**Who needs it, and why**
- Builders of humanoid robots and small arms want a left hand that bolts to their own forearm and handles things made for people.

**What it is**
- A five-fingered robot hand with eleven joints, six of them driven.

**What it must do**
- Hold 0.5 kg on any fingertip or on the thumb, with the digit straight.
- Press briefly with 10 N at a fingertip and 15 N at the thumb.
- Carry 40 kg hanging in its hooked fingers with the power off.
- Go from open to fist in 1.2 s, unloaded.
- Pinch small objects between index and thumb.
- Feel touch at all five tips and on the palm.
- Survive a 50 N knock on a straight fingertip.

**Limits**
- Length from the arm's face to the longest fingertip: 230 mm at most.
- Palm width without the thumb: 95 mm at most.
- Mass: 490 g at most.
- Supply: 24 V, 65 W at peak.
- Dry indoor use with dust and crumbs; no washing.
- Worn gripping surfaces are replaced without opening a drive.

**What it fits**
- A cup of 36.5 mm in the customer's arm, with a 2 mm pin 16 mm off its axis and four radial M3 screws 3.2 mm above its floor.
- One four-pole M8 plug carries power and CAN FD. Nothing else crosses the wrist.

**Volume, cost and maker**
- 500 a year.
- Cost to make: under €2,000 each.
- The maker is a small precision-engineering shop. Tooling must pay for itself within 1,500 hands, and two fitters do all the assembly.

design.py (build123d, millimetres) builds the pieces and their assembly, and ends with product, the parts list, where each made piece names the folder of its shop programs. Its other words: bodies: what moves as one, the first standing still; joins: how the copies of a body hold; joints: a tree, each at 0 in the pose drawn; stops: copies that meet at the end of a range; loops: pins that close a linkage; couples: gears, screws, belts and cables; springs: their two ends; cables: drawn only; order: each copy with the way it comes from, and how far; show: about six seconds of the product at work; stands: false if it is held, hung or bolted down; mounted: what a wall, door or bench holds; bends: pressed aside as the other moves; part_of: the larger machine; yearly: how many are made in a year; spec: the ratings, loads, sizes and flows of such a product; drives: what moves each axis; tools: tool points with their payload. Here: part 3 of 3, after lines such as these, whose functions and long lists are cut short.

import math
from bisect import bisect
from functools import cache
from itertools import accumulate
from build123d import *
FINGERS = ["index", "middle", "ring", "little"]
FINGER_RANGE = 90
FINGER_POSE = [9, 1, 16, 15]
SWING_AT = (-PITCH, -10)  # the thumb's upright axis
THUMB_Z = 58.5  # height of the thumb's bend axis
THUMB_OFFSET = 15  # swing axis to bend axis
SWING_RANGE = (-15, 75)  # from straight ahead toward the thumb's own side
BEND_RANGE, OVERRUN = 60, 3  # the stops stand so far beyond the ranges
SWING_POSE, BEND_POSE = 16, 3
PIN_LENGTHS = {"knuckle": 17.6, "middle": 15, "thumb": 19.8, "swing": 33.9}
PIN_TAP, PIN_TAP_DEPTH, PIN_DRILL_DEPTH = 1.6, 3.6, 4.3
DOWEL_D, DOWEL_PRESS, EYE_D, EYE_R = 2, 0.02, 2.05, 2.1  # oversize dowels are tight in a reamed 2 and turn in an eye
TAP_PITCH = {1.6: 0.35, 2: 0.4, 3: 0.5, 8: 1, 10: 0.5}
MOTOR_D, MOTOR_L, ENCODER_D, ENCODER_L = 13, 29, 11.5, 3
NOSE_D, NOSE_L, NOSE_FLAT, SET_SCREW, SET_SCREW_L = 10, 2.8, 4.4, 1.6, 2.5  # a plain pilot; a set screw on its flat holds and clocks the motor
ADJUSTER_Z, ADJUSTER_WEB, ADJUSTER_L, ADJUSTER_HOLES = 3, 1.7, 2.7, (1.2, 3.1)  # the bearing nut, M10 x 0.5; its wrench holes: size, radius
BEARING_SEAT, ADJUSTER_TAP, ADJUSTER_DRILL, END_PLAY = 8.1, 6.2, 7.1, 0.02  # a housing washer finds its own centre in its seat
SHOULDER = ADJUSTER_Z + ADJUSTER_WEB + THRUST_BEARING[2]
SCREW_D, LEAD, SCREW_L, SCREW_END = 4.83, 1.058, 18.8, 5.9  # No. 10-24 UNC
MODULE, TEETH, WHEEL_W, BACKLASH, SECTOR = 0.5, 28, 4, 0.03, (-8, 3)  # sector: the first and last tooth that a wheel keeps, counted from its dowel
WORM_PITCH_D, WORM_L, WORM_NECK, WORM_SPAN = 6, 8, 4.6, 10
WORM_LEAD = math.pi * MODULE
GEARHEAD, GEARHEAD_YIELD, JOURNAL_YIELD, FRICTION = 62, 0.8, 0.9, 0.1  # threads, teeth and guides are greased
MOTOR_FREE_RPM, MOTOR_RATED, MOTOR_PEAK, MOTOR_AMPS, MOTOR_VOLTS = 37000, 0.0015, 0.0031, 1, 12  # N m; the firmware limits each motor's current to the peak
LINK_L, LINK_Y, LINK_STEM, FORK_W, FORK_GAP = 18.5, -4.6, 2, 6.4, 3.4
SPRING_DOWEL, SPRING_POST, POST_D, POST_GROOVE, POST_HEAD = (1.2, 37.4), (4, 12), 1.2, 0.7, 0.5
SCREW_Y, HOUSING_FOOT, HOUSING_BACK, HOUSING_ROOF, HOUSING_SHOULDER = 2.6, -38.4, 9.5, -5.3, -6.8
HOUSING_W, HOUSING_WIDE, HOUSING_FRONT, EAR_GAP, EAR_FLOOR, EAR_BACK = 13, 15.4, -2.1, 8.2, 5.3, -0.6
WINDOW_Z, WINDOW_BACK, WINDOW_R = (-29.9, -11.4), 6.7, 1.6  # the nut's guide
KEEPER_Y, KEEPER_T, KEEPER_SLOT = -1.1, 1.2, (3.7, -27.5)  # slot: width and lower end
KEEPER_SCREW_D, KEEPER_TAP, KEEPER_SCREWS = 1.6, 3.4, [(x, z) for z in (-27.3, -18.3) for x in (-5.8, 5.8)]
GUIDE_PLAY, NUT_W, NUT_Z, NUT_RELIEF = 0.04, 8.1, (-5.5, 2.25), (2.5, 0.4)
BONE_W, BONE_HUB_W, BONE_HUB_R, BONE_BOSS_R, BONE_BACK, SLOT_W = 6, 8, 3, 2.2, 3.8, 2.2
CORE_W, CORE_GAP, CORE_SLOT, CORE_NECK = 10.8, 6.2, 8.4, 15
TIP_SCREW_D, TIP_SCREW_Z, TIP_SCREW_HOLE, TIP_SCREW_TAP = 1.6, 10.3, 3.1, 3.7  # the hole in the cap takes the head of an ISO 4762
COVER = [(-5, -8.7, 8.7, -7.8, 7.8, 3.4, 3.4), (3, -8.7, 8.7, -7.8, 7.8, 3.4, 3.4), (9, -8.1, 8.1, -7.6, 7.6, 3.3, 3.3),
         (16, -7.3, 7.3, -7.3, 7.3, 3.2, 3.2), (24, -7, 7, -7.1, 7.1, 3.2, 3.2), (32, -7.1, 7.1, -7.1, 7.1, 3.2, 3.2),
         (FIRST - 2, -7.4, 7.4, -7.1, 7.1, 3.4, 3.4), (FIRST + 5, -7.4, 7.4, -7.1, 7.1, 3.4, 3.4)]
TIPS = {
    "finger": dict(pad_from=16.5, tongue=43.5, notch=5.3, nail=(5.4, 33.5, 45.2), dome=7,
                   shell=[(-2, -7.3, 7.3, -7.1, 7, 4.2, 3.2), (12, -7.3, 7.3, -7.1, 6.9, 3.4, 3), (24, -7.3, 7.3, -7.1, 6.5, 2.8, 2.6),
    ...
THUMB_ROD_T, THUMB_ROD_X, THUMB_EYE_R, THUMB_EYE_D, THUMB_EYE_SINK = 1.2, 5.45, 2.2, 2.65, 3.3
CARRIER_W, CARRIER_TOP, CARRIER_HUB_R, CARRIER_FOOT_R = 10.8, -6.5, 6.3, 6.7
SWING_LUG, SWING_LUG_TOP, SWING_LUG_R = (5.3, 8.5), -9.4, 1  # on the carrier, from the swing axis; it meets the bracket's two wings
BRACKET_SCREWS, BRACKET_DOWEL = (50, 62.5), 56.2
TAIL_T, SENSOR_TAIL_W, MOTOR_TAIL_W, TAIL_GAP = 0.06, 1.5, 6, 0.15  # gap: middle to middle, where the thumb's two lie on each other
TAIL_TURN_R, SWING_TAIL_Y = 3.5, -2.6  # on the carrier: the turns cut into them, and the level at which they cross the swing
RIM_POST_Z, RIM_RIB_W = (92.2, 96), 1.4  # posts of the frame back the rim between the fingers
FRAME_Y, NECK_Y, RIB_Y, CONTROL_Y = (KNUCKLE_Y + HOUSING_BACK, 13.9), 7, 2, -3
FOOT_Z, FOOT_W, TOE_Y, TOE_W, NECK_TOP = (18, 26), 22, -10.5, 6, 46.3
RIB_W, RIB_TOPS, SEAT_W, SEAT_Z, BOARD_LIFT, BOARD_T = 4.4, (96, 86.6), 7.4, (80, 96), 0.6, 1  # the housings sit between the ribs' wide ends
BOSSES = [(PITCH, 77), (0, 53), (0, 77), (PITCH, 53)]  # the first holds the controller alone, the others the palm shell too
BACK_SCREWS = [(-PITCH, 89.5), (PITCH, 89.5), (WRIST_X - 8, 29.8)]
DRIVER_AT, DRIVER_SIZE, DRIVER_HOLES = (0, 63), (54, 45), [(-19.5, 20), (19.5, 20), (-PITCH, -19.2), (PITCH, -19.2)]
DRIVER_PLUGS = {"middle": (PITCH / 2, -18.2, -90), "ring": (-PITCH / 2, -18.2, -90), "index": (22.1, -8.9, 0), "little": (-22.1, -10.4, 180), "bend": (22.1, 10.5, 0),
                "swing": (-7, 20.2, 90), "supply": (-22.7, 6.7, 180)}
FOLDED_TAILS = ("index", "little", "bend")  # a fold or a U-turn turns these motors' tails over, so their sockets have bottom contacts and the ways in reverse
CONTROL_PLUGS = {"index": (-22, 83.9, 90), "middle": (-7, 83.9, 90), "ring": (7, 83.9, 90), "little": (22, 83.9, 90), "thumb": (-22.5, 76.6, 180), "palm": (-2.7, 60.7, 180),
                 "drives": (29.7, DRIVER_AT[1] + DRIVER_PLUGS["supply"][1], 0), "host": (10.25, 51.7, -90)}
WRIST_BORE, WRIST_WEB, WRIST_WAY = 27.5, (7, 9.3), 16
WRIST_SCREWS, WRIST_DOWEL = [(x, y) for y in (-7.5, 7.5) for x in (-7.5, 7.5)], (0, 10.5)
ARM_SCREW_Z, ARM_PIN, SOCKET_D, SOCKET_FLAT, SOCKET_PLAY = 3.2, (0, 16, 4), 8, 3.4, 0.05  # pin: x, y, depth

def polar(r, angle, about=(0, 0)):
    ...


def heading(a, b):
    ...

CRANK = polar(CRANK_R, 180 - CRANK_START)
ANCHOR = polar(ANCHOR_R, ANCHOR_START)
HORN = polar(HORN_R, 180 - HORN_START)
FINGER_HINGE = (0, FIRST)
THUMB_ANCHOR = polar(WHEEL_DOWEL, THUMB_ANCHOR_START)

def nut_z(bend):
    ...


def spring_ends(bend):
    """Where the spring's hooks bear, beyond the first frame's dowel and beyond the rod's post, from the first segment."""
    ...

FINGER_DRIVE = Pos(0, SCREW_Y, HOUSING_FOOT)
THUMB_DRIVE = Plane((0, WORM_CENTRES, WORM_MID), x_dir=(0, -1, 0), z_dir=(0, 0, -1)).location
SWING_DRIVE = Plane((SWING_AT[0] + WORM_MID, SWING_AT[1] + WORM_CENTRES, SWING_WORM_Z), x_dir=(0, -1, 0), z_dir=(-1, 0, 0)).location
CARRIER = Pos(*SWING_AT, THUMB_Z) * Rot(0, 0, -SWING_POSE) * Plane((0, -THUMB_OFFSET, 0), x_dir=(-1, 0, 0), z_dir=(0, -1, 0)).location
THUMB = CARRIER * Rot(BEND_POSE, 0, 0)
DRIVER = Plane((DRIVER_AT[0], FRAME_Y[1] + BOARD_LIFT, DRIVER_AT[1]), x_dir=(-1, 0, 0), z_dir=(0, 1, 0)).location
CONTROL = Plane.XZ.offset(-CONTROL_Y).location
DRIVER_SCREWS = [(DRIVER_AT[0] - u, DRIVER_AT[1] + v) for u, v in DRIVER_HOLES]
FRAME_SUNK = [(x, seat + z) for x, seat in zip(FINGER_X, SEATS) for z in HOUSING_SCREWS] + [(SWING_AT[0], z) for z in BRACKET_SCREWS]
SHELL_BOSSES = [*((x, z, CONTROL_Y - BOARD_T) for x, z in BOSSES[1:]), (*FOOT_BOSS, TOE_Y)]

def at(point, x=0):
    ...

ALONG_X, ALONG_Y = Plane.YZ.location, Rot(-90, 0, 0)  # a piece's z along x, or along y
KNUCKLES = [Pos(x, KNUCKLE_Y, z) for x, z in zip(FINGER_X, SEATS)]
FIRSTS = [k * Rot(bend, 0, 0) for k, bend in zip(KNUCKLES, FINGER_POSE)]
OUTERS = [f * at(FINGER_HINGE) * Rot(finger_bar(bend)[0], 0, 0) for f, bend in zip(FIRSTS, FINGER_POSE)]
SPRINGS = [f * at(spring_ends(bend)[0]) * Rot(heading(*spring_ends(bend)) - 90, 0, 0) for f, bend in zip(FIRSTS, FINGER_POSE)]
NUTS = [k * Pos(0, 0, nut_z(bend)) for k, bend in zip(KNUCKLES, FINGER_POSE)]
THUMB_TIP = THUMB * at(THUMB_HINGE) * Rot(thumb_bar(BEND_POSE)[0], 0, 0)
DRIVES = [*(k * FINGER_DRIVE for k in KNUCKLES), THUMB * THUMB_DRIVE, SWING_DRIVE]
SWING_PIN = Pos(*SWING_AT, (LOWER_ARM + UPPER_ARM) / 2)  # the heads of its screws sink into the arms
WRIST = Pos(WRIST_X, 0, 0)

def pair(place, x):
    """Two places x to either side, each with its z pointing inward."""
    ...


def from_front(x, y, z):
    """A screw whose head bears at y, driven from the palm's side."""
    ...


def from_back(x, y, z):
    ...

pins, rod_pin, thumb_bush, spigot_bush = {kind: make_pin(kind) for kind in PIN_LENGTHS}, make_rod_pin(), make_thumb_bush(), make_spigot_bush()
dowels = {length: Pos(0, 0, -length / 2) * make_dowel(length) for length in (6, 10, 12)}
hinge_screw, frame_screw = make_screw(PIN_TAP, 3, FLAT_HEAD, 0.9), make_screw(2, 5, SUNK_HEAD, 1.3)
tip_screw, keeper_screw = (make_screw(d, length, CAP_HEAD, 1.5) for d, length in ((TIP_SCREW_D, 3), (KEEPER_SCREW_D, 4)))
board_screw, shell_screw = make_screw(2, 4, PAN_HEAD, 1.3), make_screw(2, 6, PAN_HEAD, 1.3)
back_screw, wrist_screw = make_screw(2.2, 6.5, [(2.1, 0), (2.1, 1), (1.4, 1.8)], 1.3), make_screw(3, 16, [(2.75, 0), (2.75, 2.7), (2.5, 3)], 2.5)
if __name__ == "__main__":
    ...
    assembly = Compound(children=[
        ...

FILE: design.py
        from_back(SWING_AT[0], FRAME_Y[1] - 3, BRACKET_DOWEL) * dowels[6],  # Short dowel-10
        WRIST * Pos(*WRIST_DOWEL, FOOT_Z[0] + 0.2) * dowels[6],  # Short dowel-11
        *[f * at(SPRING_DOWEL) * ALONG_X * dowels[6] for f in FIRSTS],  # Short dowel
        *[o * at(HORN) * ALONG_X * dowels[10] for o in OUTERS],  # Horn dowel
        *[k * at(ANCHOR) * ALONG_X * dowels[12] for k in KNUCKLES],  # Anchor dowel
        *[place * rod_pin for eye in (CARRIER * at(THUMB_ANCHOR), THUMB_TIP * at(HORN)) for place in pair(eye, CORE_W / 2)],  # Rod pin
        *[place * Rot(180, 0, 0) * tip_screw for o in (*OUTERS, THUMB_TIP) for place in pair(o * Pos(0, 0, TIP_SCREW_Z), CORE_W / 2)],  # Tip screw
        *[from_back(x, FRAME_Y[1], z) * frame_screw for x, z in FRAME_SUNK],  # Frame screw
        *[k * from_front(x, KEEPER_Y - KEEPER_T, z) * keeper_screw for k in KNUCKLES for x, z in KEEPER_SCREWS],  # Keeper screw
        *[from_back(x, FRAME_Y[1] + BOARD_LIFT + BOARD_T, z) * board_screw for x, z in DRIVER_SCREWS],  # Board screw
        from_front(BOSSES[0][0], CONTROL_Y - BOARD_T, BOSSES[0][1]) * board_screw,  # Board screw-5
        *[from_front(x, y - 1.3, z) * shell_screw for x, z, y in SHELL_BOSSES],  # Shell screw
        *[from_front(x, FRAME_Y[0], z) * back_screw for x, z in BACK_SCREWS],  # Back screw
        *[WRIST * Pos(x, y, WRIST_WEB[0]) * Rot(180, 0, 0) * wrist_screw for x, y in WRIST_SCREWS],  # Wrist screw
    ])


# ---------------------------------------------------------------- the product
def point(place, x=0, y=0, z=0):
    return [round(v, 3) for v in (place * Pos(x, y, z)).position]


def way(place, x=0, y=0, z=0):
    return [round(v, 5) for v in ((place * Pos(x, y, z)).position - place.position).normalized()]


def names(piece, *numbers):
    return [f"{piece}-{n}" for n in numbers]


def two(piece, n):
    """The n-th pair of a piece's copies."""
    return names(piece, 2 * n - 1, 2 * n)


def put(copies, place=Pos(), direction=None, travel=30, path=None):
    step = {"put": [copies] if isinstance(copies, str) else copies}
    if path:
        return step | {"path": [[round(v, 3) for v in (place * Pos(*move)).position - place.position] for move in path]}
    return step | ({"from": way(place, *direction), "travel": travel} if direction else {})


def from_both_sides(copies, place, travel=12):
    return [put(copy, place, (side, 0, 0), travel) for copy, side in zip(copies, (-1, 1))]


def hinge(name, on, moves, place, limits=None):
    return {"name": name, "type": "hinge", "on": on, "moves": moves, "at": point(place), "axis": way(place, z=1)} | ({"range": limits} if limits else {})


def loop(first, second, place):
    return {"between": [first, second], "at": point(place), "axis": way(place, x=1)}


def thread(male, d, start, end, pitch=None):
    return {"male": male, "d": d, "pitch": pitch or TAP_PITCH[d], "from": list(start), "to": list(end)}


def made(name, material, finish, **more):
    return {name: {"folder": name.lower().replace(" ", "_"), "material": material, "finish": finish} | more}


def pin_threads(kind):
    half = PIN_LENGTHS[kind] / 2
    return [thread(False, PIN_TAP, (0, 0, side * half), (0, 0, side * (half - PIN_TAP_DEPTH))) for side in (-1, 1)]


def motor_of(n):
    return [f"Gearmotor-{n}", f"Gearmotor shaft-{n}"] if n < 5 else [f"Thumb gearmotor-{n - 4}", f"Thumb gearmotor shaft-{n - 4}"]


def thrust_bearings(*numbers):
    return [[f"Thrust bearing seat-{k}", f"Thrust bearing washer-{k}"] for k in numbers]


def drive_steps(n, far, turning, *near):
    """A drive goes in from its motor's end: what lies beyond the screw or worm, the steps for that, and what follows it."""
    back = lambda copies, travel: put(copies, DRIVES[n - 1], DOWN, travel)
    return [*(back(copies, 38) for copies in far), *turning, *(back(copies, 12) for copies in (*near, motor_of(n))), put(f"Set screw-{n}", DRIVES[n - 1], BACK, 8)]


def core_group(n, place, core, bushes):
    return {"group": f"core {n}", "steps": [put(core), *from_both_sides(bushes, place)]}


def cap_steps(n, place, shell, sensor, pad):
    return [put(sensor, place, FRONT, 10), {"group": f"cap {n}", "steps": [put(shell), put(pad, place, FRONT, 10)]}, put(f"@cap {n}", place, UP, 50), *from_both_sides(two("Tip screw", n), place)]


FRONT, BACK, UP, DOWN, RIGHT = (0, -1, 0), (0, 1, 0), (0, 0, 1), (0, 0, -1), (1, 0, 0)
WHITE, ALUMINIUM, BLACK, SPRING_STEEL, GEAR_STEEL = "#f1f1ee plastic", "aluminium 7075-T6", "#17181b rubber", "stainless spring steel 301", "case-hardening steel 16MnCr5"
SHAFT_STEEL = "maraging steel 1.2709"  # cut as solution annealed, then aged and nitrided; its core yields above 1,800 MPa
GEARMOTOR = f"brushless coreless servo motor 13 mm, {MOTOR_VOLTS} V, {MOTOR_AMPS} A, with {GEARHEAD}:1 gearhead and magnetic encoder"
SENSOR_TAIL, MOTOR_TAIL = (f"shaped dynamic polyimide flex tail {wide} x {TAIL_T}" for wide in (SENSOR_TAIL_W, MOTOR_TAIL_W))
HARNESS = {"bought": f"sensor harness, 5 ways: flex head with socket, {SENSOR_TAIL}, stiffened end 3 wide", "material": "polyimide"}


def bearing_nut_thread(drive):
    return [thread(False, NOSE_D, point(drive, z=ADJUSTER_Z), point(drive, z=ADJUSTER_TAP))]


# The black rubber is 40 Shore A. Liquid thread locker cracks PC-ABS, so it is used only where metal alone meets, and has cured before any cover goes on:
# on keeper, frame, wrist and set screws, and on bearing and thrust nuts. Tip, hinge, shell and board screws are bought with a dry nylon patch (DIN 267-28);
# the shell screws are tightened to 0.04 N m, which leaves 12 MPa under their heads. The grease is PFPE, which leaves plastics alone.
pieces = {
    **made("Palm frame", ALUMINIUM, "aluminium"), **made("Wrist coupling", ALUMINIUM, "#232427 paint"), **made("Wrist collar", "rubber NBR", BLACK),
    **made("Back shell", "PC-ABS", WHITE), **made("Palm shell", "PC-ABS", WHITE), **made("Palm skin", "rubber NBR", BLACK),
    **made("Driver board", "FR4", "green"), **made("Controller board", "FR4", "green"),
    **made("Knuckle housing", ALUMINIUM, "aluminium", threads=bearing_nut_thread(FINGER_DRIVE)),
    **made("Lead screw", SHAFT_STEEL, "steel", threads=[thread(True, SCREW_D, (0, 0, SHOULDER), (0, 0, SHOULDER + SCREW_L), LEAD)]),
    **made("Drive nut", "phosphor bronze", "nickel", threads=[thread(False, SCREW_D, (0, SCREW_Y, NUT_Z[0]), (0, SCREW_Y, NUT_Z[1]), LEAD)]),
    **{k: v for name in ("Bearing nut", "Thrust nut") for k, v in made(name, "phosphor bronze", "bronze", threads=[thread(True, NOSE_D, (0, 0, 0), (0, 0, ADJUSTER_L))]).items()},
    **made("Fork link", "stainless steel 420", "stainless steel"), **made("Coupling rod", "stainless steel 420", "stainless steel"),
    **made("Nut keeper", SPRING_STEEL, "stainless steel"), **made("First frame", ALUMINIUM, "aluminium"), **made("First cover", "PC-ABS", WHITE),
    **made("Finger spring", "spring steel", "steel"),
    **made("Tip core", ALUMINIUM, "aluminium"), **made("Tip shell", "PC-ABS", WHITE), **made("Finger pad", "rubber NBR", "#2a2a2a rubber"),
    **made("Thumb bracket", ALUMINIUM, "aluminium", threads=bearing_nut_thread(SWING_DRIVE)), **made("Thumb carrier", ALUMINIUM, "aluminium"),
    **made("Thumb frame", ALUMINIUM, "aluminium", threads=bearing_nut_thread(THUMB_DRIVE)),
    **made("Thumb cover", "PC-ABS", WHITE), **made("Thumb boot", "rubber NBR", BLACK), **made("Thumb rod", SPRING_STEEL, "stainless steel"),
    **made("Thumb tip core", ALUMINIUM, "aluminium"), **made("Thumb tip shell", "PC-ABS", WHITE), **made("Thumb pad", "rubber NBR", "#2a2a2a rubber"),
    **made("Worm", GEAR_STEEL, "steel"), **made("Worm wheel", "phosphor bronze", "bronze"), **made("Bush", "phosphor bronze", "bronze"),
    **made("Thumb bush", "phosphor bronze", "bronze"), **made("Spigot bush", "phosphor bronze", "bronze"), **made("Rod pin", "stainless steel 420", "stainless steel"),
    **{k: v for name, kind in (("Knuckle pin", "knuckle"), ("Middle pin", "middle"), ("Thumb pin", "thumb"), ("Swing shaft", "swing"))
       for k, v in made(name, "stainless steel 420", "stainless steel", threads=pin_threads(kind)).items()},
    **{name + part: {"bought": f"{GEARMOTOR}, {lead}", "material": material, "finish": material, "grams": grams}
       for name, lead in (("Gearmotor", "flat tail 25 long"), ("Thumb gearmotor", f"lead to order: {MOTOR_TAIL} for the bend, round lead 1.4 with plug for the swing"))
       for part, material, grams in (("", "stainless steel", 25), (" shaft", "steel", 0.4))},
    "Thrust bearing seat": {"bought": "thrust ball bearing F3-8M, 3 x 8 x 3.5", "material": "bearing steel", "finish": "steel", "grams": 0.5},
    "Thrust bearing washer": {"bought": "thrust ball bearing F3-8M, 3 x 8 x 3.5", "material": "bearing steel", "finish": "steel", "grams": 0.3},
    "Support washer": {"bought": "support washer DIN 988, 3 x 6 x 1, hardened", "material": "spring steel", "finish": "steel", "grams": 0.17},
    "Disc spring": {"bought": "disc spring DIN 2093 A, 8 x 4.2 x 0.4, 210 N", "material": "spring steel", "finish": "blackened steel", "grams": 0.11, "flexible": True},
    "Touch sensor": {"bought": f"tactile sensor array 7.6 x 26, 3.3 V, {SENSOR_TAIL} with plug", "material": "polyimide", "finish": "#30323a plastic", "grams": 0.2},
    "Thumb sensor": {"bought": f"tactile sensor array 7.6 x 18, 3.3 V, {SENSOR_TAIL}, stiffened end 3 wide", "material": "polyimide", "finish": "#30323a plastic", "grams": 0.1},
    "Palm sensor": {"bought": "tactile sensor film 20 x 24, 3.3 V, flat tail 3 wide", "material": "polyimide", "finish": "#30323a plastic", "grams": 0.2},
    "Sensor flex": HARNESS | {"finish": "#b89a70 plastic", "grams": 0.1, "flexible": True}, "Sensor socket": HARNESS | {"finish": "#55565a plastic", "grams": 0.03},
    "Socket": {"bought": "circular connector M8 A, 4 pins, panel plug for rear mounting, 30 V, 4 A", "material": "brass, nickel plated", "finish": "nickel", "grams": 5,
               "threads": [thread(True, SOCKET_D, (0, 0, 0), (0, 0, -9))]},
    "Socket nut": {"bought": "panel nut M8 x 1, 10 across flats", "material": "brass, nickel plated", "finish": "nickel", "grams": 0.6, "threads": [thread(False, SOCKET_D, (0, 0, 0), (0, 0, 2))]},
    "Hinge screw": {"bought": "wafer head screw M1.6 x 3, head 4.5, stainless", "material": "stainless steel", "finish": "stainless steel", "grams": 0.13, "threads": [thread(True, PIN_TAP, (0, 0, 0), (0, 0, -3))]},
    **{name: {"bought": f"hardened dowel pin, oversize, {DOWEL_D + DOWEL_PRESS:g} x {length}", "material": "bearing steel", "finish": "steel", "grams": round(0.025 * length, 2)}
       for name, length in (("Short dowel", 6), ("Horn dowel", 10), ("Anchor dowel", 12))},
    "Keeper screw": {"bought": "ISO4762 M1.6x4"}, "Wrist screw": {"bought": "ISO4762 M3x16"},  # both class 12.9
    "Frame screw": {"bought": "ISO10642 M2x5"}, "Board screw": {"bought": "ISO7045 M2x4"}, "Shell screw": {"bought": "ISO7045 M2x6"},
    "Tip screw": {"bought": "ISO4762 M1.6x3", "finish": "stainless steel"}, "Back screw": {"bought": "TAPPING 2.2x6.5"}, "Set screw": {"bought": "ISO4026 M1.6x2.5"}}

# Tips, rods, links, nuts, screws and worms have no range of their own: loops and couples set them.
bodies, joints, loops, couples, joins, springs, drives, finger_steps = {"palm": ["Palm frame-1"]}, [], [], [], [], [], [], []


def thread_yield(lead, d, flank):
    rise = math.atan(lead / math.pi / d)
    return math.tan(rise) / math.tan(rise + math.atan(FRICTION / math.cos(math.radians(flank))))


# A finger's drive: motor torque x gearhead x screw x the nut's guide x the crank's arm. It is rated with the finger straight, where the load's lever is longest.
FINGER_RATIO = GEARHEAD * (nut_z(0) - nut_z(1)) / LEAD * 360
FINGER_MEAN_RATIO = GEARHEAD * (nut_z(0) - nut_z(FINGER_RANGE)) / LEAD * 360 / FINGER_RANGE
GUIDE_YIELD = 1 / (1 + 2 * FRICTION * (SCREW_Y - LINK_Y) / (NUT_Z[1] - NUT_Z[0] - WINDOW_R))
FINGER_YIELD = GEARHEAD_YIELD * thread_yield(LEAD, SCREW_D - 0.65 * LEAD, 30) * GUIDE_YIELD
WORM_YIELD = GEARHEAD_YIELD * thread_yield(WORM_LEAD, WORM_PITCH_D, 20) * JOURNAL_YIELD


def drive(joint, n, ratio, efficiency, mean_ratio=None):
    return {"joint": joint, "by": motor_of(n), "rated": round(MOTOR_RATED * ratio * efficiency, 2),
            "peak": round(MOTOR_PEAK * ratio * efficiency, 2), "speed": round(MOTOR_FREE_RPM * 6 / (mean_ratio or ratio))}


for n, (f, bend, knuckle, first, outer) in enumerate(zip(FINGERS, FINGER_POSE, KNUCKLES, FIRSTS, OUTERS), 1):
    one = lambda *kinds: [f"{kind}-{n}" for kind in kinds]
    link_dowel, spring_dowel = names("Short dowel", n + 4, n + 11)
    bodies |= {f"{f} first": [*one("First frame", "First cover", "Sensor flex", "Sensor socket", "Finger spring", "Knuckle pin", "Middle pin", "Short dowel"), spring_dowel,
                              *two("Hinge screw", n), *two("Hinge screw", n + 5)],
               f"{f} outer": one("Tip core", "Tip shell", "Finger pad", "Touch sensor", "Horn dowel") + two("Tip screw", n) + two("Bush", n + 4),
               f"{f} rod": one("Coupling rod"), f"{f} link": [*one("Fork link"), link_dowel], f"{f} nut": one("Drive nut"),
               f"{f} screw": one("Lead screw", "Gearmotor shaft", "Thrust bearing washer", "Support washer")}
    joints += [hinge(f, "palm", f"{f} first", knuckle * ALONG_X, [-bend, FINGER_RANGE - bend]),
               hinge(f"{f} tip", f"{f} first", f"{f} outer", outer * ALONG_X),
               hinge(f"{f} rod", "palm", f"{f} rod", knuckle * at(ANCHOR) * ALONG_X), hinge(f"{f} link", f"{f} first", f"{f} link", first * at(CRANK) * ALONG_X),
               {"name": f"{f} nut", "type": "slide", "on": "palm", "moves": f"{f} nut", "at": point(NUTS[n - 1], y=SCREW_Y), "axis": [0, 0, 1]},
               hinge(f"{f} screw", "palm", f"{f} screw", DRIVES[n - 1])]
    loops += [loop(f"{f} rod", f"{f} outer", outer * at(HORN)), loop(f"{f} link", f"{f} nut", NUTS[n - 1] * at((LINK_Y, 0)))]
    couples.append({"follows": f"{f} screw", "drive": f"{f} nut", "ratio": -360 / LEAD, "between": one("Lead screw", "Drive nut")})
    springs.append({"copy": f"Finger spring-{n}", "from": [f"{f} first", point(SPRINGS[n - 1])], "to": [f"{f} rod", point(SPRINGS[n - 1], z=math.dist(*spring_ends(bend)))]})
    drives.append(drive(f, n, FINGER_RATIO, FINGER_YIELD, FINGER_MEAN_RATIO))
    joins += [*([bush, f"Knuckle housing-{n}", "press"] for bush in two("Bush", n)), *([bush, f"Tip core-{n}", "press"] for bush in two("Bush", n + 4)),
              *([pin, f"First frame-{n}", "press"] for pin in (*one("Knuckle pin", "Middle pin", "Short dowel"), spring_dowel)),
              [*one("Spigot bush", "Knuckle housing"), "press"],
              [*one("Thrust nut", "Knuckle housing"), "glue"],  # with thread locker, once the preload is set
              [link_dowel, f"Fork link-{n}", "press"], [*one("Horn dowel", "Tip core"), "press"], [*one("Anchor dowel", "Knuckle housing"), "press"],
              [*one("Touch sensor", "Tip core"), "glue"], [*one("Finger pad", "Tip shell"), "glue"], [*one("Sensor flex", "First frame"), "glue"]]
    finger_steps += [
        {"group": f"{f} module", "steps": [
            put(one("Knuckle housing")), *from_both_sides(two("Bush", n), knuckle),
            *drive_steps(n, [*one("Spigot bush"), *two("Disc spring", n)[::-1], *thrust_bearings(n)],
                         [put(one("Drive nut"), knuckle, FRONT, 15), put(one("Lead screw"), knuckle, DOWN, 38)], *one("Support washer", "Thrust nut")),
            put(one("Nut keeper"), knuckle, FRONT, 10), put(two("Keeper screw", 2 * n - 1) + two("Keeper screw", 2 * n), knuckle, FRONT, 10),
            {"group": f"{f} digit", "steps": [
                put(one("First frame")), put(one("Coupling rod"), first, BACK, 15), put(spring_dowel, first, RIGHT, 12),
                put(one("Finger spring"), first, BACK, 12), put(one("Fork link"), first, FRONT, 15), put(one("Short dowel"), first, RIGHT, 12),
                put(one("Sensor flex", "Sensor socket"), first, FRONT, 10), put(one("First cover"), first, UP, 55) | {"aside": {f"Coupling rod-{n}": way(first, y=1)}},
                core_group(n, outer, f"Tip core-{n}", two("Bush", n + 4)), put(f"@core {n}", outer, UP, 20), put(one("Horn dowel"), first, RIGHT, 16),
                put(one("Middle pin"), first, RIGHT, 20), *from_both_sides(two("Hinge screw", n + 5), first), *cap_steps(n, outer, *one("Tip shell", "Touch sensor", "Finger pad"))]},
            put(f"@{f} digit", knuckle, FRONT, 25), put(one("Anchor dowel"), knuckle, RIGHT, 20),
            put(one("Knuckle pin"), knuckle, RIGHT, 22), *from_both_sides(two("Hinge screw", n), knuckle), put(link_dowel, knuckle, RIGHT, 14)]},
        put(f"@{f} module", direction=FRONT, travel=30), put(two("Frame screw", n), direction=BACK, travel=10)]

ROD_SIDES = [("inner", -THUMB_ROD_X - THUMB_ROD_T / 2), ("outer", THUMB_ROD_X + THUMB_ROD_T / 2)]
bodies |= {"thumb carrier": ["Thumb carrier-1", "Swing shaft-1", "Set screw-7", "Short dowel-9", *names("Worm wheel", 1, 2), *two("Rod pin", 1), *two("Thumb bush", 2), *two("Hinge screw", 11)],
           "thumb first": ["Thumb frame-1", "Thumb cover-1", "Thumb boot-1", "Thumb gearmotor-1", "Set screw-5", "Bearing nut-1", "Bush-19", "Knuckle pin-5", "Thumb pin-1",
                           *two("Thrust bearing seat", 3), *two("Hinge screw", 5), *two("Hinge screw", 10)],
           "thumb outer": ["Thumb tip core-1", "Thumb tip shell-1", "Thumb pad-1", "Thumb sensor-1", *two("Rod pin", 2), *two("Tip screw", 5), *two("Thumb bush", 1)],
           "thumb inner rod": ["Thumb rod-1"], "thumb outer rod": ["Thumb rod-2"],
           "bend worm": ["Worm-1", "Thumb gearmotor shaft-1", *two("Thrust bearing washer", 3)], "swing worm": ["Worm-2", "Thumb gearmotor shaft-2", *two("Thrust bearing washer", 4)]}

joints += [hinge("thumb swing", "palm", "thumb carrier", SWING_PIN, [SWING_POSE - SWING_RANGE[1], SWING_POSE - SWING_RANGE[0]]),
           hinge("thumb bend", "thumb carrier", "thumb first", CARRIER * ALONG_X, [-BEND_POSE, BEND_RANGE - BEND_POSE]),
           hinge("thumb tip", "thumb first", "thumb outer", THUMB_TIP * ALONG_X),
           *(hinge(f"thumb {side} rod", "thumb carrier", f"thumb {side} rod", CARRIER * at(THUMB_ANCHOR, x) * ALONG_X) for side, x in ROD_SIDES),
           hinge("bend worm", "thumb first", "bend worm", DRIVES[4]), hinge("swing worm", "palm", "swing worm", DRIVES[5])]
stops = [{"joint": "thumb bend", "at": BEND_RANGE + OVERRUN - BEND_POSE, "between": ["Thumb frame-1", "Thumb carrier-1"]},
         *({"joint": "thumb swing", "at": SWING_POSE - swing, "between": ["Thumb carrier-1", "Thumb bracket-1"]} for swing in (SWING_RANGE[0] - OVERRUN, SWING_RANGE[1] + OVERRUN))]
loops += [loop(f"thumb {side} rod", "thumb outer", THUMB_TIP * at(HORN, x)) for side, x in ROD_SIDES]
couples += [{"follows": "bend worm", "drive": "thumb bend", "ratio": -TEETH, "between": ["Worm-1", "Worm wheel-1"]},
            {"follows": "swing worm", "drive": "thumb swing", "ratio": -TEETH, "between": ["Worm-2", "Worm wheel-2"]}]
drives += [drive("thumb bend", 5, GEARHEAD * TEETH, WORM_YIELD), drive("thumb swing", 6, GEARHEAD * TEETH, WORM_YIELD)]
joins += [*([piece, host, "press"] for host, *held in (("Thumb tip core-1", *two("Thumb bush", 1), *two("Rod pin", 2)), ("Thumb carrier-1", *two("Thumb bush", 2), *two("Rod pin", 1), "Short dowel-9"),
                                                       ("Thumb bracket-1", *two("Bush", 9), "Bush-20", "Short dowel-10"), ("Thumb frame-1", "Bush-19"), ("Palm frame-1", "Short dowel-11")) for piece in held),
          # with retaining compound
          *([pin, "Worm wheel-1", "glue"] for pin in two("Rod pin", 1)), ["Short dowel-9", "Worm wheel-2", "glue"], ["Knuckle pin-5", "Thumb frame-1", "glue"],
          # with epoxy, since it passes through the cover
          ["Thumb pin-1", "Thumb frame-1", "glue"],
          # with thread locker, once the end play is set
          ["Bearing nut-1", "Thumb frame-1", "glue"], ["Bearing nut-2", "Thumb bracket-1", "glue"],
          # with rubber adhesive
          ["Thumb sensor-1", "Thumb tip core-1", "glue"], ["Thumb pad-1", "Thumb tip shell-1", "glue"], ["Palm sensor-1", "Palm shell-1", "glue"],
          # Skin and boot are bonded to each other, across the thumb's two joints, and to nothing else: they come off as one glove, and bare the shell's screws.
          ["Palm skin-1", "Palm shell-1", "snap"], ["Thumb boot-1", "Thumb cover-1", "press"]]


def worm_steps(k):
    far, near = thrust_bearings(2 * k + 3, 2 * k + 4)
    return drive_steps(k + 4, [far], [put(f"Worm-{k}", DRIVES[k + 3], DOWN, 70)], near, f"Bearing nut-{k}")


thumb_steps = [
    put("Thumb bracket-1"), put("Bush-17", path=[(0, 0, 3), (0, -10, 0)]), put("Bush-18", path=[(0, 0, -3), (0, -10, 0)]), put("Bush-20", DRIVES[5], UP, 8),
    put("Short dowel-10", direction=BACK, travel=10), *worm_steps(2),
    {"group": "thumb", "steps": [
        put("Thumb frame-1"), put("Bush-19", DRIVES[4], UP, 8), *worm_steps(1),
        {"group": "thumb linkage", "steps": [
            put("Thumb carrier-1"), *from_both_sides(two("Thumb bush", 2), CARRIER), put("Worm wheel-1", CARRIER, UP, 20), put("Short dowel-9", direction=DOWN, travel=10),
            *from_both_sides(two("Thumb rod", 1), CARRIER), *from_both_sides(two("Rod pin", 1), CARRIER),
            core_group(5, THUMB_TIP, "Thumb tip core-1", two("Thumb bush", 1)), put("@core 5", THUMB, BACK, 20), *from_both_sides(two("Rod pin", 2), THUMB)]},
        put("@thumb linkage", THUMB, FRONT, 35), put("Knuckle pin-5", THUMB, RIGHT, 22), *from_both_sides(two("Hinge screw", 5), THUMB),
        put("Worm wheel-2", direction=DOWN, travel=10), put("Thumb cover-1", THUMB, path=[(0, 0, 12), (0, -25, 60)]),
        put("Thumb pin-1", THUMB, RIGHT, 24), *from_both_sides(two("Hinge screw", 10), THUMB), *cap_steps(5, THUMB_TIP, "Thumb tip shell-1", "Thumb sensor-1", "Thumb pad-1")]},
    put("@thumb", direction=FRONT, travel=25), put("Swing shaft-1", direction=UP, travel=42), put("Set screw-7", CARRIER, RIGHT, 8),
    put("Hinge screw-21", direction=DOWN, travel=8), put("Hinge screw-22", direction=UP, travel=8)]
order = [put("Palm frame-1"), put("Short dowel-11", direction=DOWN, travel=10),
         {"group": "wrist", "steps": [put("Wrist coupling-1"), put("Socket-1", direction=UP, travel=25), put("Socket nut-1", direction=DOWN, travel=15), put("Wrist collar-1", direction=UP, travel=25)]},
         put("@wrist", direction=DOWN, travel=20), put(names("Wrist screw", 1, 2, 3, 4), direction=DOWN, travel=30),
         *finger_steps, {"group": "thumb module", "steps": thumb_steps}, put("@thumb module", direction=FRONT, travel=40), put(two("Frame screw", 5), direction=BACK, travel=10),
         put("Driver board-1", direction=BACK, travel=10), put(names("Board screw", 1, 2, 3, 4), direction=BACK, travel=10),
         put("Back shell-1", direction=BACK, travel=30), put(names("Back screw", 1, 2, 3), direction=FRONT, travel=35),
         put("Controller board-1", direction=FRONT, travel=20), put("Board screw-5", direction=FRONT, travel=20),
         put("Palm shell-1", path=[(0, -14, 0), (-26, -92, 8)]), put(names("Shell screw", 1, 2, 3, 4), direction=FRONT, travel=25), put("Palm sensor-1", direction=FRONT, travel=15),
         put("Palm skin-1", THUMB, UP, 130), put("Thumb boot-1", THUMB, UP, 100)]

# Electrics. The host's 24 V (2.7 A at peak, cut by its stop button) and CAN FD come in at the socket and run to the controller board's J1.
# Rails: 24 V, fused at 4 A; 12 V from the controller's 5 A step-down converter; 3.3 V, 0.3 A on each board, for logic, encoders and touch sensors.
# All six motors stalled at their peak (1 A in 4.7 ohms each) take 28 W, or 2.4 A of the 12 V; running, they share 4.8 A, which costs speed but no force.
# The converter runs in forced PWM, so what the motors give back as they brake goes on to the 24 V side and its surge diode.
# A 30-way flex (13 ways of 0.5 A for each pole) takes 12 V and two serial links to the driver board. Each motor's 12 ways (doubled phases, encoder A, B, Z, 3.3 V, ground, temperature)
# reach its own three-phase bridge there; each of the six touch sensors' 5 ways (3.3 V, ground, I2C, ready) reach the controller. There are no brakes yet: screws and worms lock
# by friction alone, and each finger motor must still get a power-off brake.
# What crosses a joint is a polyimide flex tail, with its width along the joint's axis. It is bonded on both sides of a free loop, which bends only the flat way,
# and is cut to the shape of its way, so that it turns sideways only where it lies still. Round leads cross no joint.
# The encoders are homed at low current: each nut meets its upper bearing 3 degrees past straight, the thumb's frame meets the carrier's nose, and the carrier's lug the bracket's wing.
AMBER, DARK, HAND = "#c8842a plastic", "#30323a plastic", Pos()


def cable(*runs, d, finish="black rubber"):
    """runs: a body, the place that its points are given in, and the points."""
    spots = [(name, Vector(point(place, *p))) for name, place, *points in runs for p in points]
    ahead = [(spots[min(k + 1, len(spots) - 1)][1] - p).normalized() if k < len(spots) - 1 else Vector() for k, (_, p) in enumerate(spots)]
    return {"d": d, "finish": finish, "through": [[name, list(p), [round(v, 3) for v in (a + b).normalized()]] for (name, p), a, b in zip(spots, [Vector(), *ahead], ahead)]}


def flat_tail(*runs):
    return cable(*runs, d=0.3, finish=AMBER)


def flex_tail(*runs, finish=AMBER):
    return cable(*runs, d=TAIL_T, finish=finish)


def into(board, plug, step=1, reach=(4.2, 2.4), high=0.9):
    """The last two points of a lead on its way into a board's connector, or out of it."""
    u, v, facing = plug
    return "palm", board, *((*polar(r, facing, (u, v)), BOARD_T + high) for r in reach[::step])


def into_flat(board, plug, step=1):
    return into(board, plug, step, (5, 3.5), 0.6)


def free_loop(bend, straight, bent):
    """A finger's loop draws in as the finger bends. Its points are given as (y, z), at the straight finger and at one bent by 15 degrees."""
    return [(0, *(a + (b - a) * bend / 15 for a, b in zip(p, q))) for p, q in zip(straight, bent)]


def alongside(by, *points):
    """The points of a plane curve, so far to its right."""
    return [polar(by, heading(a, b) - 90, p) for a, p, b in zip(points[:1] + points, points, points[1:] + points[-1:])]


def off_tip(name, place, kind, *onward):
    """A touch sensor's tail is bonded down the front of its core, as far as the fork's slot."""
    z = TIPS[kind]["pad_from"]
    return name, place, (0, -2.1, z + 1), (0, -2.1, z - 0.5), (0, -2.45, 14.9), (0, -3.8, 13.3), (0, -4.2, 12.2), (0, -4.6, 9.5), (0, -4.75, 8.3), *onward


def round_thumb(out):
    """The way of the thumb's tails from its motor's end to the bracket's post, so far outside the motor's tail. Across the bend 53.5 is free, from the motor's end
    down the frame's channel to the carrier's top. They are bonded over the carrier's edge, which sets them upright, and across the swing 30 is free, round its heel."""
    top, side, r, level = CARRIER_TOP - 0.25 - out, -CARRIER_W / 2 - 0.25 - out, TAIL_TURN_R, THUMB_Z - SWING_TAIL_Y
    z = SWING_LUG[1] - THUMB_OFFSET + MOTOR_TAIL_W / 2 + 0.2
    bend = alongside(out, (11, 45.25), (9, 45.25), (4.4, 45.3), (1.6, 44), (-0.55, 41.1), (-1.15, 37.5), (-1, 33.6), (-0.4, 29.9), (0.2, 26.1), (0.1, 22.3))
    over = [(0, top, 3), *((u, top, v) for u, v in (polar(r, a, (-r, z + r)) for a in (0, -30, -60, -90))), (side + 0.9, top, z), (side, top + 0.9, z - 0.05),
            *((side, *polar(r, a, (SWING_TAIL_Y - r, z - r))) for a in (55, 25, 0))]
    heel = alongside(-out, (-6.2, -9.7), (-7.2, -12.6), (-7.9, -15.5), (-7.5, -18.4), (-6.3, -20.3))
    post = alongside(out, (-20.9, -1.1), (-22.9, 1.1), (-23.65, 4), (-23.65, 5))
    return (("thumb first", THUMB, *((0, *p) for p in bend)), ("thumb carrier", CARRIER, *over, *((u, SWING_TAIL_Y, v) for u, v in heel)),
            ("palm", HAND, *((*p, level) for p in post)))


cables = [cable(("palm", WRIST, (0, 0, 18.3), (0, -1, 22.5), (0.3, -5.6, 29.5), (2, -8.8, 36), (5.4, -8.4, 42), (8.2, -5.9, 46.2)), into(CONTROL, CONTROL_PLUGS["host"], reach=(3,), high=1), d=2.4),
          flat_tail(into_flat(CONTROL, CONTROL_PLUGS["drives"], -1), ("palm", Pos(0, 0, CONTROL_PLUGS["drives"][1]), (36.5, -3, 0), (37.9, 1, 0), (38.2, 6.4, 0), (36.2, 11.2, 0), (31.5, 14.8, 0)),
                    into_flat(DRIVER, DRIVER_PLUGS["supply"])),
          cable(("palm", HAND, (24.7, 0, 39), (27.8, 1.1, 39), (29.8, 5.4, 38.8), (28.5, 10.6, 38.4), (24.5, 15, 38.4), (19.6, 17.7, 41), (16.4, 19, 48), (15, 19.1, 66), (15.6, 18.8, 84.6),
                 (14.6, 18.2, 88.4), (11.3, 17.3, 90), (8.1, 16.6, 88.4)), into(DRIVER, DRIVER_PLUGS["swing"], reach=(2.4,)), d=1.4),
          # From the post the bend motor's tail goes up and back between the index finger's motor and the frame, and the thumb sensor's up and forward; both stay upright.
          flex_tail(("thumb first", THUMB, (0, 13, 45.23)), *round_thumb(0), ("palm", HAND, (-23.8, 7.1, 61.2), (-24.6, 9.1, 62.4), (-25.1, 9.9, 64.6), (-25.1, 9.9, 70), (-25.8, 10.6, 72.5)),
                    ("palm", Pos(0, 0, DRIVER_AT[1] + DRIVER_PLUGS["bend"][1]), (-27.9, 11.9, 0), (-30.2, 12.3, 0), (-31.6, 12.9, 0), (-32.1, 14.2, 0), (-31.6, 15.5, 0), (-30.2, 16.1, 0)),
                    into_flat(DRIVER, DRIVER_PLUGS["bend"])),
          # Across the thumb's tip joint 26.5 is free, behind the pin.
          flex_tail(off_tip("thumb outer", THUMB_TIP, "thumb", (0, -4.3, 6.5), (0, -3, 4.7), (0, -1.1, 2.9)),
                    ("thumb first", THUMB, (0, 8, 54.7), (0, 10.5, 54.1), (0, 12.9, 52.9), (0, 14.6, 50.9), (0, 14.9, 48.3), (0, 13.5, 46.2)), *round_thumb(TAIL_GAP),
                    ("palm", HAND, (-23.5, 5.85, 61.5), (-23.5, 6.2, 62.4), (-23.5, 6.2, 66), (-23.6, 6.2, 70), (-24, 6, 74.6), (-24, 5.4, 76)),
                    ("palm", Pos(0, 0, CONTROL_PLUGS["thumb"][1]), (-24, 3.5, 0), (-24.6, 0.8, 0), (-26.8, -1.4, 0), (-29.5, -2.3, 0), (-30.7, -3.5, 0), (-29.5, -4.6, 0)),
                    into_flat(CONTROL, CONTROL_PLUGS["thumb"]), finish=DARK),
          flat_tail(("palm", Pos(0, 0, CONTROL_PLUGS["palm"][1]), (11.4, -19.7, 0), (10.3, -19.6, 0), (9.7, -18.4, 0), (8.4, -12.6, 0), (4.6, -10, 0), (-6.4, -9.4, 0), (-9, -7, 0)), into_flat(CONTROL, CONTROL_PLUGS["palm"]))]
for f, bend, knuckle, first, outer in zip(FINGERS, FINGER_POSE, KNUCKLES, FIRSTS, OUTERS):
    side, motor_end = math.copysign(1, -knuckle.position.X), knuckle * FINGER_DRIVE * Pos(0, 0, 1.5 - MOTOR_L - ENCODER_L)
    roof, ear, back = HOUSING_ROOF + 0.1, EAR_GAP / 2 - 0.1, BONE_BACK + 0.1
    # The motors' tails leave with their contacts toward the wrist and way 1 on +X. The inner ones go through the frame and down behind it, and reach their sockets
    # with the contacts on top; the outer ones have one fold of 45 degrees, and reach theirs with the contacts toward the board.
    tail = [(0, 5.8, 0), (0, 8.5, 0), (0, 9.6, -1.1), (0, 9.6, -2.6), (0, 9.6, -7.6), (0, 9.6, -8.7), (0, 10.5, -9.7)] if f not in FOLDED_TAILS else [(0, 5.8, 0), (0, 7.6, 0.6), (0, 9, 3.6), (0.3 * side, 10.6, 6.6)]
    cables += [flat_tail(("palm", motor_end, *tail), into(DRIVER, DRIVER_PLUGS[f], reach=(3.5,), high=0.6)),
               # Both sensor tails cross their joints in the first frame's slot and behind the pins, where nothing that is gripped can reach them.
               # The tip's has 21 free; it is bonded across the frame's back, and goes down its side to the plug.
               flex_tail(off_tip(f"{f} outer", outer, "finger", (0, -4.4, 6.9), (0, -3.45, 5.7), *free_loop(bend, [(-1.55, 4.85), (0.55, 4.65)], [(-1.65, 4.65), (0.35, 4.05)])),
                         (f"{f} first", first * at(FINGER_HINGE), *free_loop(bend, [(4.4, 3.3), (5.2, 1.4), (5, -0.7), (4.3, -2.6)], [(3, 3.2), (4.2, 1.5), (4.5, -0.6), (4.15, -2.6)])),
                         (f"{f} first", first, (0, back, 36.3), (0.4, back, 35.4), (1.3, back, 35), (2.7, back, 35), (3.55, 3.55, 35), (3.9, 2.6, 34.9), (3.9, 1.9, 34.3), (3.9, 1.4, 33),
                          (3.9, -2.4, 18.6), (3.9, -3.1, 17.2), (3.9, -4.1, 16.8), (3.55, -4.95, 16.8), (3, -5.3, 16.8), (2.6, -5.4, 16.8)), finish=DARK),
               # The harness has 22.2 free; it is bonded across the housing's roof and up its ear, and comes down beside the link with a quarter twist.
               flex_tail((f"{f} first", first, (0, -5.5, 8.85), (0, -4.25, 7.05), (0, -2.6, 5.55), (0, -0.8, 4.25)),
                         ("palm", knuckle, *free_loop(bend, [(2.75, 1.65), (4.35, 0.1), (5, -2), (4.15, -4), (2.2, -5)], [(2.15, 2.1), (3.8, 0.6), (4.55, -1.45), (3.95, -3.55), (2.2, -4.85)]),
                          *((side * x, y, z) for x, y, z in ((0, 0, roof), (0.35, -0.9, roof), (1.25, -1.25, roof), (2.5, -1.25, roof), (3.55, -1.25, -4.75), (ear, -1.25, -3.7),
                                                             (ear, -2.4, -2.6), (ear, -3.6, -3.7), (ear, -3.7, -7), (4.6, -4.8, -13), (5.4, -6, -18)))),
                         ("palm", CONTROL, (knuckle.position.X + 5.8 * side, RIM_POST_Z[0], BOARD_T + 0.6)), into_flat(CONTROL, CONTROL_PLUGS[f]))]


def pose(fingers, swing, bend):
    """Joint values for bends counted from the straight hand."""
    return {**{f: v - start for f, v, start in zip(FINGERS, fingers, FINGER_POSE)}, "thumb swing": SWING_POSE - swing, "thumb bend": bend - BEND_POSE}


product = {
    "name": "Dexterous robot hand, left", "yearly": 500, "pieces": pieces, "bodies": bodies, "joins": joins, "joints": joints, "stops": stops, "loops": loops, "couples": couples,
    "springs": springs, "drives": drives,
    # Boot and mound fold as one bellows, whose folds hold 26 of spare length; at full swing with full bend the mound leans over or the rubber stretches, by a tenth at most.
    "bends": [["Thumb boot-1", other] for other in ("Palm skin-1", "Palm shell-1", "Back shell-1", "Thumb carrier-1", "Thumb bracket-1", "Worm wheel-2")]
    + [["Palm skin-1", other] for other in ("Thumb frame-1", "Thumb carrier-1", "Worm wheel-1", *two("Rod pin", 1), *two("Hinge screw", 5))],
    "cables": cables, "order": order,
    "tools": [{"on": f"Finger pad-{n}", "at": point(outer, 0, -7, 33), "payload_kg": 0.5} for n, outer in enumerate(OUTERS, 1)] + [{"on": "Thumb pad-1", "at": point(THUMB_TIP, 0, -7, 27), "payload_kg": 0.5}],
    "show": [{"move": pose(*stance), "seconds": seconds} for *stance, seconds in (
        ((0, 0, 0, 0), -5, 0, 0.9), ((49.5, 12, 8, 4), 9, 40.5, 1.2), ((0, 0, 0, 0), 35, 0, 1.1), ((88, 88, 88, 88), 35, 8, 1.3),
        (FINGER_POSE, SWING_POSE, BEND_POSE, 1.3))],
    "stands": False, "mounted": ["Wrist coupling-1"], "part_of": "humanoid robot arm",
    # The hand must carry 40 kg hanging: a quarter of it on each finger, on the cover's strap. The watts are the peak that the host must give.
    "spec": {"grams": 490, "volts": 24, "watts": 65,
             "loads": [{"on": f"First cover-{n}", "newtons": 98, "way": way(first, y=1), "at": point(first, 0, COVER[4][3], COVER[4][0])} for n, first in enumerate(FIRSTS, 1)]}}
